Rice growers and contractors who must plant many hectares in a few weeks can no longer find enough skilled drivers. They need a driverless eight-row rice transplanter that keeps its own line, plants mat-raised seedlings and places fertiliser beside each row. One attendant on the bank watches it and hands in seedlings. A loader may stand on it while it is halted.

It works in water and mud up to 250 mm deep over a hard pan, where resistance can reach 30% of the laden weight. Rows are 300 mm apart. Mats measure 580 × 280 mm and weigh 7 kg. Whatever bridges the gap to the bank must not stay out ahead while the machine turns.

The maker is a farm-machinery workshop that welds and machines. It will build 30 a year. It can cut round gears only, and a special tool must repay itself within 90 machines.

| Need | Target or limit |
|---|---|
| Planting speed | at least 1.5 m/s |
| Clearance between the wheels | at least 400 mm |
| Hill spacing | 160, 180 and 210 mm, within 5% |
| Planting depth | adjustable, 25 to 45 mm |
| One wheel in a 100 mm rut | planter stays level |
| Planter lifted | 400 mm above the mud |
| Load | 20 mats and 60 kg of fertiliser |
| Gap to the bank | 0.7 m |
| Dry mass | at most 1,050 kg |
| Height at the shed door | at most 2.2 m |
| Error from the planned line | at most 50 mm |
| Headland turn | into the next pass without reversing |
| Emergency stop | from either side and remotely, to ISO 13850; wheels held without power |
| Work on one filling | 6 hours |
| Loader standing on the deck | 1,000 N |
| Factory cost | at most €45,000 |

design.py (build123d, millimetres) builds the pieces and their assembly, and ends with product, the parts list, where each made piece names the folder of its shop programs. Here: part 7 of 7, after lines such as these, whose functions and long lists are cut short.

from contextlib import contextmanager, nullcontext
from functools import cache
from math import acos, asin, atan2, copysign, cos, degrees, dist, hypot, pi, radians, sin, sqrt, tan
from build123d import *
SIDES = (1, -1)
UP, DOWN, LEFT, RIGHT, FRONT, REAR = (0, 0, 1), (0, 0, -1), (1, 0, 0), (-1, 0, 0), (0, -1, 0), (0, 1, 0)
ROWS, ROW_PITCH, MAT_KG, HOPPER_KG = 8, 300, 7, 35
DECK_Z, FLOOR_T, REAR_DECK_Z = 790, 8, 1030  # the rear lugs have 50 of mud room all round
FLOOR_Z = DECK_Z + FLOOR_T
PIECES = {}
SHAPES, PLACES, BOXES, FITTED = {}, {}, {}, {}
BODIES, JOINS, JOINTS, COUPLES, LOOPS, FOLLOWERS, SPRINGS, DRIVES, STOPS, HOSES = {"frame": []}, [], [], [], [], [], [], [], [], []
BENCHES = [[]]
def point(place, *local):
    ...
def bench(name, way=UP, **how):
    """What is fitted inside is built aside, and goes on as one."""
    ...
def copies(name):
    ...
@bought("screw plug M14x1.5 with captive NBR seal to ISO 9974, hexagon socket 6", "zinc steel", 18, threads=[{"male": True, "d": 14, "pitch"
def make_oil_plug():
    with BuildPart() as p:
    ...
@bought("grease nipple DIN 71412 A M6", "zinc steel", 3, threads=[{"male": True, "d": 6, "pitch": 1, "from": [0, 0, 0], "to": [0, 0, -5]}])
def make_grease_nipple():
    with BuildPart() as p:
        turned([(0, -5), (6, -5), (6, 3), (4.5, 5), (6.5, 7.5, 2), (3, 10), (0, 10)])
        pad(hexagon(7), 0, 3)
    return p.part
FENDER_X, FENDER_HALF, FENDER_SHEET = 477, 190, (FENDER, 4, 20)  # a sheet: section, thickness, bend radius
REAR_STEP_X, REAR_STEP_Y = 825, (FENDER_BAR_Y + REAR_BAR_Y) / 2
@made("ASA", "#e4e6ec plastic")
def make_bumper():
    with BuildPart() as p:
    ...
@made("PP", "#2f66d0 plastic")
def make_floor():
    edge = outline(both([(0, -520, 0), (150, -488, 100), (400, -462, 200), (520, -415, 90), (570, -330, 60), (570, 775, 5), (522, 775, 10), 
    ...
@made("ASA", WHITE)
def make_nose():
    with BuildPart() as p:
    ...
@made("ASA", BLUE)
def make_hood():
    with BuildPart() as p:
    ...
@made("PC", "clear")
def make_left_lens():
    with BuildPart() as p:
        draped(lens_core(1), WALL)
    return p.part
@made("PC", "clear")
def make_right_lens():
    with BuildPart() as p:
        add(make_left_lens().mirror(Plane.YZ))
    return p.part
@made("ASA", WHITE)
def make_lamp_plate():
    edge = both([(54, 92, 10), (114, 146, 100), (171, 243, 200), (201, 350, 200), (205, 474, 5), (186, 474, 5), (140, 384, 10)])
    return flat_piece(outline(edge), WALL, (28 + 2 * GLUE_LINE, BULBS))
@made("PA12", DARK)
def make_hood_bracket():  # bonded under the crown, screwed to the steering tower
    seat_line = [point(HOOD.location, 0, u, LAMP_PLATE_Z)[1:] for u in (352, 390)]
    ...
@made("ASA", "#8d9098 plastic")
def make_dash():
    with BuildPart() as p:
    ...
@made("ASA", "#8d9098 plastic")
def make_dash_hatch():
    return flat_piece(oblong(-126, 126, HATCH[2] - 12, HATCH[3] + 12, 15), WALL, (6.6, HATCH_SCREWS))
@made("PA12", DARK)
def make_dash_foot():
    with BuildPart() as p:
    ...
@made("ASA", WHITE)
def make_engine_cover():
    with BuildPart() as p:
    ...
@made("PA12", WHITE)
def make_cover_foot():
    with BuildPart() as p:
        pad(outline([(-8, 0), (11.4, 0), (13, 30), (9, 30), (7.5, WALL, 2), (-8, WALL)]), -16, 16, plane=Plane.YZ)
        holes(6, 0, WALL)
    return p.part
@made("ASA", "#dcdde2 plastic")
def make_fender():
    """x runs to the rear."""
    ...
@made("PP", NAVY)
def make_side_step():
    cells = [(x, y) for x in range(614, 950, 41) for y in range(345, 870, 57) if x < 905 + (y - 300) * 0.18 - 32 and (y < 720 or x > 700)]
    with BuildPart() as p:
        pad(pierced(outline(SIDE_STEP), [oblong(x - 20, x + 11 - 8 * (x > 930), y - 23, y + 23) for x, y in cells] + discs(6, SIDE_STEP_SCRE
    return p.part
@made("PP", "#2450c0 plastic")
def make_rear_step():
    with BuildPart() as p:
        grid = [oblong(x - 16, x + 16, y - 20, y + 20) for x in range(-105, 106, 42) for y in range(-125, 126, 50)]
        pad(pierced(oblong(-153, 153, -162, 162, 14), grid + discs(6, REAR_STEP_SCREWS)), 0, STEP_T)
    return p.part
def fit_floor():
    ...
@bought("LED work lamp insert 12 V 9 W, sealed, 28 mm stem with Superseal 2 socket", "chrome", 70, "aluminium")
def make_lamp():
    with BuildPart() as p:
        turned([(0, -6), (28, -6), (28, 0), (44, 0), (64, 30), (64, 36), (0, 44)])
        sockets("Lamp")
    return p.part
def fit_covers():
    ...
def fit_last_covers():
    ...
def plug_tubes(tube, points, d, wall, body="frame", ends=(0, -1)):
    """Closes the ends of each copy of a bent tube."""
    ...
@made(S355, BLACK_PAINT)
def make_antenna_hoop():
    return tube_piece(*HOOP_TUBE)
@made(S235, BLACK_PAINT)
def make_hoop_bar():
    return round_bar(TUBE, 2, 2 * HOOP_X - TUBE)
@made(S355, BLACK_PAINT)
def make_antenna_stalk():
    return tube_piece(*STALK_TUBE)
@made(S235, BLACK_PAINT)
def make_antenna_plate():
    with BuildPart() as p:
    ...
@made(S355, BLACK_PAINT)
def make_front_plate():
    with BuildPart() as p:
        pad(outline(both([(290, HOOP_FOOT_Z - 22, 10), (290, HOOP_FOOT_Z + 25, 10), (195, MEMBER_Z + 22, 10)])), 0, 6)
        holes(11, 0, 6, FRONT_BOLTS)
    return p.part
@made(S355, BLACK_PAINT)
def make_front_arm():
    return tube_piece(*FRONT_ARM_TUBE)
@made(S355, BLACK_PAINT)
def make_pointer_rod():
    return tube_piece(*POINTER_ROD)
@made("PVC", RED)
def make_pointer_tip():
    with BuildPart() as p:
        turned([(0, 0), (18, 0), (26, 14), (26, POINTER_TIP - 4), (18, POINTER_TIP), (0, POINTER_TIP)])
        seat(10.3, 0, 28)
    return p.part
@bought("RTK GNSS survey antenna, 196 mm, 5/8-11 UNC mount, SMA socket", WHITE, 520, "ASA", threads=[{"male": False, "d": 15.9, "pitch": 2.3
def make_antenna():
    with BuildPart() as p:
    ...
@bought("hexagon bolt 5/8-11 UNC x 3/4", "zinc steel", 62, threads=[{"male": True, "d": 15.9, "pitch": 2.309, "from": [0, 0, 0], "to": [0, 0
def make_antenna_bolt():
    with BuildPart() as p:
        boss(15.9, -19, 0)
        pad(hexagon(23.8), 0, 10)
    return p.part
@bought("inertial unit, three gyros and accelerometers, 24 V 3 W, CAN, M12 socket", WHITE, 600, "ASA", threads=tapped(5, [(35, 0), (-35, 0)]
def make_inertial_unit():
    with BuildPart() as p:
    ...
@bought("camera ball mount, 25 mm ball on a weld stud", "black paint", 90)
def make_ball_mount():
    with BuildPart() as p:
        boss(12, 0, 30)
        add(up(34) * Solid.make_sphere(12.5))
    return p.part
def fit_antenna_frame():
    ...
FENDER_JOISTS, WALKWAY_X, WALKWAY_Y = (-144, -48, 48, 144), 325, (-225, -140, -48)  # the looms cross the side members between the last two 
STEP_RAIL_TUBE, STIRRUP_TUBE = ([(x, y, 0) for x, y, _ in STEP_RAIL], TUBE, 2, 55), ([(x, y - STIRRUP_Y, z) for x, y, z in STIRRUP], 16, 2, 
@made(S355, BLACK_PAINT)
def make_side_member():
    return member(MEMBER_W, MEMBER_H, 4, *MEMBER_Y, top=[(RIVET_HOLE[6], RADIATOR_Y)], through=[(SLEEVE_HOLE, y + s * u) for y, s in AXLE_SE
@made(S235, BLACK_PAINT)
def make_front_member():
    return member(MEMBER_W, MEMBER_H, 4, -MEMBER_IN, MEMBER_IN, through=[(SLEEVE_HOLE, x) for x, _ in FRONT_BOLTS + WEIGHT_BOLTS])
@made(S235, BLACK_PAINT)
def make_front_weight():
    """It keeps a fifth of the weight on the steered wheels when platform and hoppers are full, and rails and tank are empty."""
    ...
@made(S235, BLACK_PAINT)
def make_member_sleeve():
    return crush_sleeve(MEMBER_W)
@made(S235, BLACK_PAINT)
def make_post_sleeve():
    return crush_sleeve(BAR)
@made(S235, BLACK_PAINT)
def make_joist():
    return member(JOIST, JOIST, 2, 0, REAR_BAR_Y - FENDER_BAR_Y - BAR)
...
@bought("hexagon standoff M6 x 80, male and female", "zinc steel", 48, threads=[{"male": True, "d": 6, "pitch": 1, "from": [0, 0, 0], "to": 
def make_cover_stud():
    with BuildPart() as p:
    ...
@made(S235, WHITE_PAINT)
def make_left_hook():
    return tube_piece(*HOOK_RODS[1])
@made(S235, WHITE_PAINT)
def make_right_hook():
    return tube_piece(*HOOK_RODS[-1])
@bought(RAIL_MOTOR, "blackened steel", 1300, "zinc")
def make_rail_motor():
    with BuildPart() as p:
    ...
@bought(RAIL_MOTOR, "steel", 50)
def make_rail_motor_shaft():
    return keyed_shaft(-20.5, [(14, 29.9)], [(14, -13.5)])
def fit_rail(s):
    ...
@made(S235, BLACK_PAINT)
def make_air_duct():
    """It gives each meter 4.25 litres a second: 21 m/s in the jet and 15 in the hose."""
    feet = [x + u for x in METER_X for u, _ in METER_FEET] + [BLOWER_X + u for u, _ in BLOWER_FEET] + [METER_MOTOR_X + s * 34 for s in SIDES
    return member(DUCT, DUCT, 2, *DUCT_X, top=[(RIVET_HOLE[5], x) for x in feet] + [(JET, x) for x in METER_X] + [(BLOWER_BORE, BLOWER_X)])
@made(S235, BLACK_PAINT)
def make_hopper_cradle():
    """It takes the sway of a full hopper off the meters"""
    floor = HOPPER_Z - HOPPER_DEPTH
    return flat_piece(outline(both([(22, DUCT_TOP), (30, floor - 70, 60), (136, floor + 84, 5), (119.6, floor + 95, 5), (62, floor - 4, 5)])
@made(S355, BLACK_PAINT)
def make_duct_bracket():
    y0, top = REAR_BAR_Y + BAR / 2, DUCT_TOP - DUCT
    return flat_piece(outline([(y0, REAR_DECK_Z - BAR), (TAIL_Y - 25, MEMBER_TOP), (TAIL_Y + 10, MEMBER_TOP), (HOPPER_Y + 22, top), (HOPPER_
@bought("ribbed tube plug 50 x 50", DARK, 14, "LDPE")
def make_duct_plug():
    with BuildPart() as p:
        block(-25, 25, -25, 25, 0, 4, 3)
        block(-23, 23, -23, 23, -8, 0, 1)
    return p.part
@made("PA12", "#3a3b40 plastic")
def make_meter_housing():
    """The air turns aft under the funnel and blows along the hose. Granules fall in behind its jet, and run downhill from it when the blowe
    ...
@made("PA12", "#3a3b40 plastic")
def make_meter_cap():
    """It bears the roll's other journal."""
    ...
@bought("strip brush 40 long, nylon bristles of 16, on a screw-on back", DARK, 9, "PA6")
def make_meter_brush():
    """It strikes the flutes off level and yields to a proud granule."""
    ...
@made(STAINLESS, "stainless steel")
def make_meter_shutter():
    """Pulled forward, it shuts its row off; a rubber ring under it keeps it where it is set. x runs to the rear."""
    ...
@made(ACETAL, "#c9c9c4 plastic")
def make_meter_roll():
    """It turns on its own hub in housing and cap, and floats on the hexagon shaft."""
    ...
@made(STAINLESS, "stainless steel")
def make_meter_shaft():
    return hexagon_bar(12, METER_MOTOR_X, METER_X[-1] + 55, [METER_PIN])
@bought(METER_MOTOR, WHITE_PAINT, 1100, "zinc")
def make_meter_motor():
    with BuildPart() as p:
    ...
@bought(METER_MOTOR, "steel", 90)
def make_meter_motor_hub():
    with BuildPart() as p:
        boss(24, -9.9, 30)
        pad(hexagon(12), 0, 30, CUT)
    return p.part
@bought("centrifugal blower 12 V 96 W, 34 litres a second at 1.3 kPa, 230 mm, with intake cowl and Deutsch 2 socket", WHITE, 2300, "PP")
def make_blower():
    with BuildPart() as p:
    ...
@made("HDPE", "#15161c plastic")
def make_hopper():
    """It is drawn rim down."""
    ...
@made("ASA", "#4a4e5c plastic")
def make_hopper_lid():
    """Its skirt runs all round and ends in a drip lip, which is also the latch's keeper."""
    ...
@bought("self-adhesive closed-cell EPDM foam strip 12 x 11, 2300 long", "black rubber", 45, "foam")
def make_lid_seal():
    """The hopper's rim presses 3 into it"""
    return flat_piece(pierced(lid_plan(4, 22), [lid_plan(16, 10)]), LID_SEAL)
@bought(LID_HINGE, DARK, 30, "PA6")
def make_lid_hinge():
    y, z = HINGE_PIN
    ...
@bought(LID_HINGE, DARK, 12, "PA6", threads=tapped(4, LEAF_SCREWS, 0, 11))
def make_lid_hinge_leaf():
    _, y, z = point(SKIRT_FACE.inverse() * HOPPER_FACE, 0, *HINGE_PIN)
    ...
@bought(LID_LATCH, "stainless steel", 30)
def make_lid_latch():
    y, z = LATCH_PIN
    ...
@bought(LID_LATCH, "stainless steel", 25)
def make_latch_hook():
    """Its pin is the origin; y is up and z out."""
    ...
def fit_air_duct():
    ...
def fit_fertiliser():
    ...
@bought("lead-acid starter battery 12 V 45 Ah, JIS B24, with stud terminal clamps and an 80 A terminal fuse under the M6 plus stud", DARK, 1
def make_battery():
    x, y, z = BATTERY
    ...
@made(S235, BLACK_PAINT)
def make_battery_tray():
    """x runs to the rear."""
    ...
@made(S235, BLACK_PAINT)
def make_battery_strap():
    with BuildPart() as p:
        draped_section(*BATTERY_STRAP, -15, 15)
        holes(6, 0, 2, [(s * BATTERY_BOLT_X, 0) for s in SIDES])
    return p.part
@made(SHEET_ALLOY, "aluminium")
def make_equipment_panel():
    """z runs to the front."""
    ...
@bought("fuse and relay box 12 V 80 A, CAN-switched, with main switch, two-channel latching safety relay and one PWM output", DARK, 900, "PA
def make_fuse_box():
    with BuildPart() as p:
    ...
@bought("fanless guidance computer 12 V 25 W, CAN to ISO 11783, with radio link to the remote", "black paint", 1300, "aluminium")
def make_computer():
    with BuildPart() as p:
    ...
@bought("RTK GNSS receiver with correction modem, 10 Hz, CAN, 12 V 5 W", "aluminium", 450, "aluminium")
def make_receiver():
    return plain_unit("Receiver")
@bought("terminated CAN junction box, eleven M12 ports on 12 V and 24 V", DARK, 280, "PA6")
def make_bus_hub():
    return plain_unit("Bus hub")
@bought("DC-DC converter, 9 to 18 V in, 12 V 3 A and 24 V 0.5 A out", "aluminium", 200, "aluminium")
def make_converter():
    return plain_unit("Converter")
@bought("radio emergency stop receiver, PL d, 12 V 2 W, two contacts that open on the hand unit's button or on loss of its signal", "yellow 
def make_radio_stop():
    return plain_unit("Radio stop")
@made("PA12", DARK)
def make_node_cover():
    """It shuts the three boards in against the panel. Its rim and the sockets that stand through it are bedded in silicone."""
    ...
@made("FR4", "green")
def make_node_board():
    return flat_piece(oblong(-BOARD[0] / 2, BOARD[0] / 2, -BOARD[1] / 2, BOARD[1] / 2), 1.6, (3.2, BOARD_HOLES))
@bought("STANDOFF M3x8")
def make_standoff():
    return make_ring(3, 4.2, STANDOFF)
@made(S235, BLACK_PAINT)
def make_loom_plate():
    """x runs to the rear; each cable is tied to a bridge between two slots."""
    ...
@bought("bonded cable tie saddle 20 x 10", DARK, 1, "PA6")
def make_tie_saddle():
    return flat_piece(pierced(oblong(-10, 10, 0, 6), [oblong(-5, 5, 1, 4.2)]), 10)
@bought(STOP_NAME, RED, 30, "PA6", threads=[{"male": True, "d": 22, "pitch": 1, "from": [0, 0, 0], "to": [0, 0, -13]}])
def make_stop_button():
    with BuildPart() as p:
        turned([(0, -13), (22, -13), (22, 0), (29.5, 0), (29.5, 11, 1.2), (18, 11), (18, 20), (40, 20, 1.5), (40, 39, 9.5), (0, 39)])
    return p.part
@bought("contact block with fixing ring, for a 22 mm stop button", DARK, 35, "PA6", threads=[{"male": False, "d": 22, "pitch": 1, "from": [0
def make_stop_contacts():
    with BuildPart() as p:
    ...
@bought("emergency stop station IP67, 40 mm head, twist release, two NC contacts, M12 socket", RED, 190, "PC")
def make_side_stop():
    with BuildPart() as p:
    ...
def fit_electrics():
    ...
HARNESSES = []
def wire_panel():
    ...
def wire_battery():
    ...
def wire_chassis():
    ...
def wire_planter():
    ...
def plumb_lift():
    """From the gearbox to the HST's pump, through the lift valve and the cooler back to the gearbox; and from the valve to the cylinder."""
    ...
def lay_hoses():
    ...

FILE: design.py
FREE_LENGTHS = {  # from end or tie to the next, run by run
    "Fuse box plus": [190],
    "Starter plus": [570, 295, 285, 135],
    "Fuse box minus": [265],
    "Starter minus": [675, 295, 285, 135],
    "Node 1 supply": [195],
    "Node 1 bus": [200],
    "Node 2 supply": [250],
    "Node 2 bus": [170],
    "Node 3 supply": [355],
    "Node 3 bus": [170],
    "Converter supply": [410],
    "Bus supply": [150],
    "Computer bus": [225],
    "Receiver bus": [210],
    "Fuse box bus": [175],
    "Servo bus": [365],
    "Servo supply": [510],
    "Encoder bus": [220, 370],
    "Display bus": [285, 180],
    "Shift lever sensor": [370, 120],
    "Stop loop": [380],
    "Radio stop": [210],
    "Lamps": [225, 205, 225],
    "HST actuator": [335, 410, 295],
    "Planting clutch": [345, 410, 285, 315],
    "Brake": [145, 230, 225],
    "Engine": [120, 410, 285, 240],
    "Blower": [125, 155, 250, 715, 270, 250, 220, 475, 210, 210, 300, 385, 220, 230, 190, 155],
    "Meter motor": [160, 235, 305, 715, 270, 250, 220, 425, 210, 210, 300, 210, 245, 235, 190, 155],
    "Left rail motor": [270, 230, 330, 170, 330, 320, 160, 360],
    "Right rail motor": [245, 230, 330, 170, 330, 320, 160, 360],
    "Mast": [300, 395, 485, 285, 170, 270, 250, 230, 190, 265, 215],
    "Planter": [245, 330, 335, 740, 270, 250, 220, 210, 390, 480, 415, 245, 260, 330, 385, 165],
    "Suction hose": [73],
    "Pressure hose": [500, 270, 460],
    "Return hose": [215],
    "Cooler hose": [560, 460],
    "Lift hose": [495],
}


# ---------------------------------------------------------------- the machine, in the order of assembly
if __name__ == "__main__":
    with bench("chassis"):
        fit_chassis()
        fit_air_duct()
    plug_tubes("Step rail", *STEP_RAIL_TUBE[:3])
    fit_rear_axle()
    fit_take_off()
    fit_front_weight()
    fit_front_axle()
    fit_hst_control()
    fit_engine()
    fit_tank()
    fit_steering_gear()
    fit_lift()
    fit_floor()
    fit_steering_column()
    fit_electrics()
    fit_covers()
    fit_antenna_frame()
    tyres = fit_wheels()
    fit_planter()
    fit_fertiliser()
    for side in SIDES:
        fit_rail(side)
    fit_last_covers()
    wire_battery()
    wire_panel()
    wire_chassis()
    wire_planter()
    plumb_lift()
    lay_hoses()

    assembly = Compound(children=[
        *copies("Side member"),  # Side member

        *copies("Member sleeve"),  # Member sleeve
        *copies("Front member"),  # Front member
        *copies("Tail member"),  # Tail member
        *copies("Lift upright"),  # Lift upright
        *copies("Pto hanger"),  # Pto hanger
        *copies("Bearer hanger"),  # Bearer hanger
        *copies("Engine bearer"),  # Engine bearer
        *copies("Belt stay lug"),  # Belt stay lug
        *copies("Bumper bar"),  # Bumper bar
        *copies("Post bar"),  # Post bar
        *copies("Step bar"),  # Step bar
        *copies("Engine bar"),  # Engine bar
        *copies("Post sleeve"),  # Post sleeve
        *copies("Joist"),  # Joist
        *copies("Actuator post"),  # Actuator post
        *copies("Tower base"),  # Tower base
        *copies("Stub bar"),  # Stub bar
        *copies("Step rail"),  # Step rail
        *copies("Stirrup"),  # Stirrup
        *copies("Stirrup tread"),  # Stirrup tread
        *copies("Fender bar"),  # Fender bar
        *copies("Rear bar"),  # Rear bar
        *copies("Step guard"),  # Step guard
        *copies("Marker stub"),  # Marker stub
        *copies("Duct bracket"),  # Duct bracket
        *copies("Air duct"),  # Air duct
        *copies("Hopper cradle"),  # Hopper cradle
        *copies("Tube plug 22"),  # Tube plug 22
        *copies("Side clutches"),  # Side clutches
        *copies("Side clutch coils"),  # Side clutch coils
        *copies("Key 10x25"),  # Key 10x25
        *copies("Bevel wheel"),  # Bevel wheel
        *copies("Crown spacer"),  # Crown spacer
        *copies("Rear case right"),  # Rear case right
        *copies("Dowel 8x14"),  # Dowel 8x14
        *copies("Rear case left"),  # Rear case left
        *copies("Cap screw M8x130"),  # Cap screw M8x130
        *copies("Oil plug"),  # Oil plug
        *copies("Bearing 6006 inner"),  # Bearing 6006 inner
        *copies("Bearing 6006 outer"),  # Bearing 6006 outer
        *copies("Axle tube"),  # Axle tube
        *copies("Inner flange"),  # Inner flange
        *copies("Outer flange"),  # Outer flange
        *copies("Bolt M10x25"),  # Bolt M10x25
        *copies("Final case"),  # Final case
        *copies("Bearing 6205 inner"),  # Bearing 6205 inner
        *copies("Bearing 6205 outer"),  # Bearing 6205 outer
        *copies("Rear half shaft"),  # Rear half shaft
        *copies("Key 6x32"),  # Key 6x32
        *copies("Key 6x25"),  # Key 6x25
        *copies("Final pinion"),  # Final pinion
        *copies("Rear wheel shaft"),  # Rear wheel shaft
        *copies("Final wheel"),  # Final wheel
        *copies("Bearing 6207 inner"),  # Bearing 6207 inner
        *copies("Bearing 6207 outer"),  # Bearing 6207 outer
        *copies("Bearing 6204 inner"),  # Bearing 6204 inner
        *copies("Bearing 6204 outer"),  # Bearing 6204 outer
        *copies("Final cover"),  # Final cover
        *copies("Mud seal"),  # Mud seal
        *copies("Bolt M8x25"),  # Bolt M8x25
        *copies("Axle shim"),  # Axle shim
        *copies("Bolt M10x60"),  # Bolt M10x60
        *copies("Quill"),  # Quill
        *copies("Quill shaft"),  # Quill shaft
        *copies("Bevel pinion"),  # Bevel pinion
        *copies("Propeller shaft"),  # Propeller shaft
        *copies("Take off sprocket"),  # Take off sprocket
        *copies("Set screw M6x10"),  # Set screw M6x10
        *copies("Coupling"),  # Coupling
        *copies("Pto shaft"),  # Pto shaft
        *copies("Spacing shaft"),  # Spacing shaft
        *copies("Spacing lever"),  # Spacing lever
        *copies("Spacing gearbox"),  # Spacing gearbox
        *copies("Clutch rotor"),  # Clutch rotor
        *copies("Clutch field"),  # Clutch field
        *copies("Rivet nut M10"),  # Rivet nut M10
        *copies("Bolt M10x40"),  # Bolt M10x40
        *copies("Rivet nut M6"),  # Rivet nut M6
        *copies("Button screw M6x16"),  # Button screw M6x16
        *copies("Flange unit ring"),  # Flange unit ring
        *copies("Flange unit"),  # Flange unit
        *copies("Lock nut M10"),  # Lock nut M10
        *copies("Take off chain"),  # Take off chain
        *copies("Take off case"),  # Take off case
        *copies("Rivet nut M5"),  # Rivet nut M5
        *copies("Button screw M5x20"),  # Button screw M5x20
        *copies("Take off cover"),  # Take off cover
        *copies("Tapping screw 4.2x19"),  # Tapping screw 4.2x19
        *copies("Front weight"),  # Front weight
        *copies("Countershaft"),  # Countershaft
        *copies("Key 8x20"),  # Key 8x20
        *copies("Mitre gear"),  # Mitre gear
        *copies("Counter pinion"),  # Counter pinion
        *copies("Input wheel"),  # Input wheel
        *copies("Counter spacer"),  # Counter spacer
        *copies("Differential"),  # Differential
        *copies("Axle wheel"),  # Axle wheel
        *copies("Gearbox right"),  # Gearbox right
        *copies("Gearbox left"),  # Gearbox left
        *copies("Lip seal"),  # Lip seal
        *copies("Banjo union"),  # Banjo union
        *copies("Breather"),  # Breather
        *copies("Brake hub"),  # Brake hub
        *copies("Brake"),  # Brake
        *copies("Kingpin head"),  # Kingpin head
        *copies("Bearing 32910 inner"),  # Bearing 32910 inner
        *copies("Bearing 32910 outer"),  # Bearing 32910 outer
        *copies("Kingpin seal"),  # Kingpin seal
        *copies("Knuckle"),  # Knuckle
        *copies("Front wheel shaft"),  # Front wheel shaft
        *copies("Knuckle cover"),  # Knuckle cover
        *copies("Cap screw M6x30"),  # Cap screw M6x30
        *copies("Kingpin"),  # Kingpin
        *copies("Kingpin shaft"),  # Kingpin shaft
        *copies("Bearing 6004 inner"),  # Bearing 6004 inner
        *copies("Bearing 6004 outer"),  # Bearing 6004 outer
        *copies("Mitre shim"),  # Mitre shim
        *copies("Steering arm"),  # Steering arm
        *copies("Bolt M8x35"),  # Bolt M8x35
        *copies("Circlip"),  # Circlip
        *copies("Front half shaft"),  # Front half shaft
        *copies("Head cap"),  # Head cap
        *copies("Hst case"),  # Hst case
        *copies("Hst output"),  # Hst output
        *copies("Hst input"),  # Hst input
        *copies("Hst lever"),  # Hst lever
        *copies("Input pinion"),  # Input pinion
        *copies("Hst pulley"),  # Hst pulley
        *copies("Engine mount"),  # Engine mount
        *copies("Hst actuator"),  # Hst actuator
        *copies("Hst actuator rod"),  # Hst actuator rod
        *copies("Pivot sleeve 8"),  # Pivot sleeve 8
        *copies("Belt guard"),  # Belt guard
        *copies("Engine"),  # Engine
        *copies("Crankshaft"),  # Crankshaft
        *copies("Engine pulley"),  # Engine pulley
        *copies("Large washer"),  # Large washer
        *copies("V belt"),  # V belt
        *copies("Stay buffer"),  # Stay buffer
        *copies("Bolt M10x80"),  # Bolt M10x80
        *copies("Radiator bar"),  # Radiator bar
        *copies("Radiator"),  # Radiator
        *copies("Tank pad"),  # Tank pad
        *copies("Fuel tank"),  # Fuel tank
        *copies("Deck filler"),  # Deck filler
        *copies("Fuel cap"),  # Fuel cap
        *copies("Tank fitting"),  # Tank fitting
        *copies("Tank strap"),  # Tank strap
        *copies("Steering plate"),  # Steering plate
        *copies("Sector pivot"),  # Sector pivot
        *copies("Steering encoder"),  # Steering encoder
        *copies("Encoder sleeve"),  # Encoder sleeve
        *copies("Button screw M5x10"),  # Button screw M5x10
        *copies("Steering sector"),  # Steering sector
        *copies("Sector bush"),  # Sector bush
        *copies("Tie rod"),  # Tie rod
        *copies("Thin nut M12"),  # Thin nut M12
        *copies("Rod end"),  # Rod end
        *copies("Bolt M12x35"),  # Bolt M12x35
        *copies("Lift cylinder"),  # Lift cylinder
        *copies("Lift cylinder rod"),  # Lift cylinder rod
        *copies("Lift link"),  # Lift link
        *copies("Lower brace"),  # Lower brace
        *copies("Link bush"),  # Link bush
        *copies("Upper brace"),  # Upper brace
        *copies("Hitch plate"),  # Hitch plate
        *copies("Hitch front"),  # Hitch front
        *copies("Hitch back"),  # Hitch back
        *copies("Levelling boss"),  # Levelling boss
        *copies("Roll boss"),  # Roll boss
        *copies("Roll bush"),  # Roll bush
        *copies("Lower pin"),  # Lower pin
        *copies("Upper pin"),  # Upper pin
        *copies("Cylinder pin"),  # Cylinder pin
        *copies("Angle sensor"),  # Angle sensor
        *copies("Button screw M3x6"),  # Button screw M3x6
        *copies("Lift valve"),  # Lift valve
        *copies("Bumper"),  # Bumper
        *copies("Floor"),  # Floor
        *copies("Button screw M5x30"),  # Button screw M5x30
        *copies("Side step"),  # Side step
        *copies("Rear step"),  # Rear step
        *copies("Fender"),  # Fender
        *copies("Dash foot"),  # Dash foot
        *copies("Tower foot"),  # Tower foot
        *copies("Loom plate"),  # Loom plate
        *copies("Tower"),  # Tower
        *copies("Tower top"),  # Tower top
        *copies("Steering case"),  # Steering case
        *copies("Column"),  # Column
        *copies("Key 5x12"),  # Key 5x12
        *copies("Steering pinion"),  # Steering pinion
        *copies("Mud pan"),  # Mud pan
        *copies("Column gear"),  # Column gear
        *copies("Steering lid"),  # Steering lid
        *copies("Monitor post"),  # Monitor post
        *copies("Servo"),  # Servo
        *copies("Servo shaft"),  # Servo shaft
        *copies("Bolt M5x16"),  # Bolt M5x16
        *copies("Cap screw M6x60"),  # Cap screw M6x60
        *copies("Lever pivot"),  # Lever pivot
        *copies("Lever hub"),  # Lever hub
        *copies("Shift lever"),  # Shift lever
        *copies("Lever grip"),  # Lever grip
        *copies("Monitor pod"),  # Monitor pod
        *copies("Display"),  # Display
        *copies("Battery tray"),  # Battery tray
        *copies("Battery"),  # Battery
        *copies("Battery strap"),  # Battery strap
        *copies("Equipment panel"),  # Equipment panel
        *copies("Fuse box"),  # Fuse box
        *copies("Computer"),  # Computer
        *copies("Receiver"),  # Receiver
        *copies("Bus hub"),  # Bus hub
        *copies("Converter"),  # Converter
        *copies("Radio stop"),  # Radio stop
        *copies("Standoff"),  # Standoff
        *copies("Node board"),  # Node board
        *copies("Node cover"),  # Node cover
        *copies("Side stop"),  # Side stop
        *copies("Nose"),  # Nose
        *copies("Hood"),  # Hood
        *copies("Hood bracket"),  # Hood bracket
        *copies("Lamp plate"),  # Lamp plate
        *copies("Lamp"),  # Lamp
        *copies("Left lens"),  # Left lens
        *copies("Right lens"),  # Right lens
        *copies("Front plate"),  # Front plate
        *copies("Antenna hoop"),  # Antenna hoop
        *copies("Hoop bar"),  # Hoop bar
        *copies("Ball mount"),  # Ball mount
        *copies("Antenna stalk"),  # Antenna stalk
        *copies("Antenna plate"),  # Antenna plate
        *copies("Front arm"),  # Front arm
        *copies("Pointer rod"),  # Pointer rod
        *copies("Pointer tip"),  # Pointer tip
        *copies("Antenna"),  # Antenna
        *copies("Antenna bolt"),  # Antenna bolt
        *copies("Inertial unit"),  # Inertial unit
        *copies("Wheel hub"),  # Wheel hub
        *copies("Rear spoke"),  # Rear spoke
        *copies("Rear rim"),  # Rear rim
        *copies("Hub disc"),  # Hub disc
        *copies("Rear tyre"),  # Rear tyre
        *copies("Wheel washer"),  # Wheel washer
        *copies("Front spoke"),  # Front spoke
        *copies("Front rim"),  # Front rim
        *copies("Front tyre"),  # Front tyre
        *copies("Levelling actuator"),  # Levelling actuator
        *copies("Levelling rod"),  # Levelling rod
        *copies("Pivot sleeve 14"),  # Pivot sleeve 14
        *copies("Cardan yoke"),  # Cardan yoke
        *copies("Cardan cross"),  # Cardan cross
        *copies("Cardan tube"),  # Cardan tube
        *copies("Cardan slider"),  # Cardan slider
        *copies("Cross beam"),  # Cross beam
        *copies("Stay"),  # Stay
        *copies("Float arm"),  # Float arm
        *copies("Headstock"),  # Headstock
        *copies("Roll shaft"),  # Roll shaft
        *copies("Levelling lug"),  # Levelling lug
        *copies("Screw bracket"),  # Screw bracket
        *copies("Opener"),  # Opener
        *copies("Planter guard"),  # Planter guard
        *copies("Feed case"),  # Feed case
        *copies("Feed shaft"),  # Feed shaft
        *copies("Feed sprocket"),  # Feed sprocket
        *copies("Bearing 6905 inner"),  # Bearing 6905 inner
        *copies("Bearing 6905 outer"),  # Bearing 6905 outer
        *copies("Line sprocket"),  # Line sprocket
        *copies("Feed chain"),  # Feed chain
        *copies("Feed cover"),  # Feed cover
        *copies("Feed kicker"),  # Feed kicker
        *copies("Spring pin 4x30"),  # Spring pin 4x30
        *copies("Shuttle screw"),  # Shuttle screw
        *copies("Shuttle nut"),  # Shuttle nut
        *copies("Line shaft"),  # Line shaft
        *copies("Dowel 4x22"),  # Dowel 4x22
        *copies("Guard grommet"),  # Guard grommet
        *copies("Chain case"),  # Chain case
        *copies("Case sprocket"),  # Case sprocket
        *copies("Row clutch"),  # Row clutch
        *copies("Row stop"),  # Row stop
        *copies("Chain shoe"),  # Chain shoe
        *copies("Case chain"),  # Case chain
        *copies("Chain case cover"),  # Chain case cover
        *copies("Grease nipple"),  # Grease nipple
        *copies("Rotor shaft"),  # Rotor shaft
        *copies("Sun flange"),  # Sun flange
        *copies("Rotor case"),  # Rotor case
        *copies("Dowel 10x30"),  # Dowel 10x30
        *copies("Rotor bush"),  # Rotor bush
        *copies("Sun gear"),  # Sun gear
        *copies("Arm crank"),  # Arm crank
        *copies("Crank block"),  # Crank block
        *copies("Idler gear"),  # Idler gear
        *copies("Planet shaft"),  # Planet shaft
        *copies("Bearing 6806 inner"),  # Bearing 6806 inner
        *copies("Bearing 6806 outer"),  # Bearing 6806 outer
        *copies("Rotor cover"),  # Rotor cover
        *copies("Pusher cam"),  # Pusher cam
        *copies("Button screw M4x12"),  # Button screw M4x12
        *copies("Arm seal"),  # Arm seal
        *copies("Right arm"),  # Right arm
        *copies("Pusher spring"),  # Pusher spring
        *copies("Pusher"),  # Pusher
        *copies("Rubber buffer"),  # Rubber buffer
        *copies("Pusher guide"),  # Pusher guide
        *copies("Pusher seal"),  # Pusher seal
        *copies("Claw"),  # Claw
        *copies("Wide washer"),  # Wide washer
        *copies("Left arm"),  # Left arm
        *copies("Line guard"),  # Line guard
        *copies("Line cap"),  # Line cap
        *copies("Middle line guard"),  # Middle line guard
        *copies("Centre float"),  # Centre float
        *copies("Float bracket"),  # Float bracket
        *copies("Float pin"),  # Float pin
        *copies("Left float"),  # Left float
        *copies("Right float"),  # Right float
        *copies("Float sensor"),  # Float sensor
        *copies("Float feeler"),  # Float feeler
        *copies("Left guide rail"),  # Left guide rail
        *copies("Right guide rail"),  # Right guide rail
        *copies("Platform channel"),  # Platform channel
        *copies("Platform top tube"),  # Platform top tube
        *copies("Shuttle arm"),  # Shuttle arm
        *copies("Platform end"),  # Platform end
        *copies("Slider"),  # Slider
        *copies("Belt roller"),  # Belt roller
        *copies("Roller plug"),  # Roller plug
        *copies("Stub axle"),  # Stub axle
        *copies("Feed ratchet"),  # Feed ratchet
        *copies("Feed belt"),  # Feed belt
        *copies("Roller spreader"),  # Roller spreader
        *copies("Platform side"),  # Platform side
        *copies("Side washer"),  # Side washer
        *copies("Lane extension"),  # Lane extension
        *copies("Lane"),  # Lane
        *copies("Hold down bar"),  # Hold down bar
        *copies("Hold down wire"),  # Hold down wire
        *copies("Wing screw"),  # Wing screw
        *copies("Duct plug"),  # Duct plug
        *copies("Meter housing"),  # Meter housing
        *copies("Meter roll"),  # Meter roll
        *copies("Meter cap"),  # Meter cap
        *copies("Meter brush"),  # Meter brush
        *copies("Meter shutter"),  # Meter shutter
        *copies("Meter shaft"),  # Meter shaft
        *copies("Meter motor"),  # Meter motor
        *copies("Meter motor hub"),  # Meter motor hub
        *copies("Blower"),  # Blower
        *copies("Hopper"),  # Hopper
        *copies("Lid latch"),  # Lid latch
        *copies("Hopper lid"),  # Hopper lid
        *copies("Lid seal"),  # Lid seal
        *copies("Lid hinge"),  # Lid hinge
        *copies("Lid hinge leaf"),  # Lid hinge leaf
        *copies("Latch hook"),  # Latch hook
        *copies("Post foot"),  # Post foot
        *copies("Rail post"),  # Rail post
        *copies("Holder post"),  # Holder post
        *copies("Holder arm"),  # Holder arm
        *copies("Marker holder"),  # Marker holder
        *copies("Rail base"),  # Rail base
        *copies("Rail axle"),  # Rail axle
        *copies("Post tie"),  # Post tie
        *copies("Left hook"),  # Left hook
        *copies("Front carrier"),  # Front carrier
        *copies("Tray arm"),  # Tray arm
        *copies("Rail handle"),  # Rail handle
        *copies("Carrier pin"),  # Carrier pin
        *copies("Rear carrier"),  # Rear carrier
        *copies("Fold link"),  # Fold link
        *copies("Rail wheel"),  # Rail wheel
        *copies("Middle carrier"),  # Middle carrier
        *copies("Carrier boss"),  # Carrier boss
        *copies("Left motor back"),  # Left motor back
        *copies("Rail motor"),  # Rail motor
        *copies("Rail motor shaft"),  # Rail motor shaft
        *copies("Rail pinion"),  # Rail pinion
        *copies("Cover stud"),  # Cover stud
        *copies("Left motor cover"),  # Left motor cover
        *copies("Left spare tray"),  # Left spare tray
        *copies("Rail tray"),  # Rail tray
        *copies("Tray roller"),  # Tray roller
        *copies("Roller cradle"),  # Roller cradle
        *copies("Tray stop"),  # Tray stop
        *copies("Right hook"),  # Right hook
        *copies("Right motor back"),  # Right motor back
        *copies("Right motor cover"),  # Right motor cover
        *copies("Right spare tray"),  # Right spare tray
        *copies("Dash"),  # Dash
        *copies("Stop button"),  # Stop button
        *copies("Stop contacts"),  # Stop contacts
        *copies("Dash hatch"),  # Dash hatch
        *copies("Engine cover"),  # Engine cover
        *copies("Cover foot"),  # Cover foot
        *copies("Tie saddle"),  # Tie saddle
    ])

    product = {
        "name": "Driverless eight-row rice transplanter",
        "yearly": 30,
        "pieces": PIECES,
        "bodies": BODIES,
        "joins": JOINS,
        "joints": JOINTS,
        "stops": STOPS,
        "loops": LOOPS,
        "couples": COUPLES,
        "followers": FOLLOWERS,
        "springs": SPRINGS,
        "drives": DRIVES,
        "rolls": {"along": list(FRONT), "wheels": tyres[:2], "driven_by": "left rear wheel"},
        "cables": HOSES,
        "harnesses": HARNESSES,
        "order": BENCHES[0],
        "show": [{"move": {"crank": 10800, "propeller": 1650, "metering": 150, "HST lever": -25, "lift": 0, "levelling": 0}, "seconds": 3, "steady": True},
                 {"move": {"HST lever": 0, "lift": 0, "levelling": 4}, "seconds": 0.6},
                 {"move": {"lift": 45, "levelling": 0}, "seconds": 1.2},
                 {"move": {"steering": 370, "left rail": FOLD, "right rail": FOLD}, "seconds": 1.8}],
        "tools": [{"on": "Platform channel-2", "at": point(BED, 0, CHANNELS[1], LANE_N), "payload_kg": 2 * ROWS * MAT_KG},
                  *({"on": f"Rail tray-{k + 1}", "at": point(at), "payload_kg": MAT_KG} for k, at in enumerate(PLACES["Rail tray"]) if k % 3)],
        "carries": [{"on": [f"{name}-{k + 1}" for k in range(count)], "newtons": 10 * kg * count}
                    for name, count, kg in (("Rail tray", 6, MAT_KG), ("Left spare tray", 1, MAT_KG), ("Right spare tray", 1, MAT_KG), ("Lane", ROWS, 2 * MAT_KG), ("Hopper", 2, HOPPER_KG))],
        "spec": {"grams": 855000, "volts": 12,
                 "loads": [{"on": copy, "newtons": 1000, "way": list(DOWN), "at": at}  # someone who loads seedlings or fertiliser
                           for copy, at in (("Fender-1", [FENDER_X, REAR_STEP_Y, REAR_DECK_Z + FENDER_SHEET[1]]), ("Floor-1", [480, sum(WALKWAY_Y[1:]) / 2, FLOOR_Z]), ("Floor-1", [425, 178, FLOOR_Z]))]},
    }
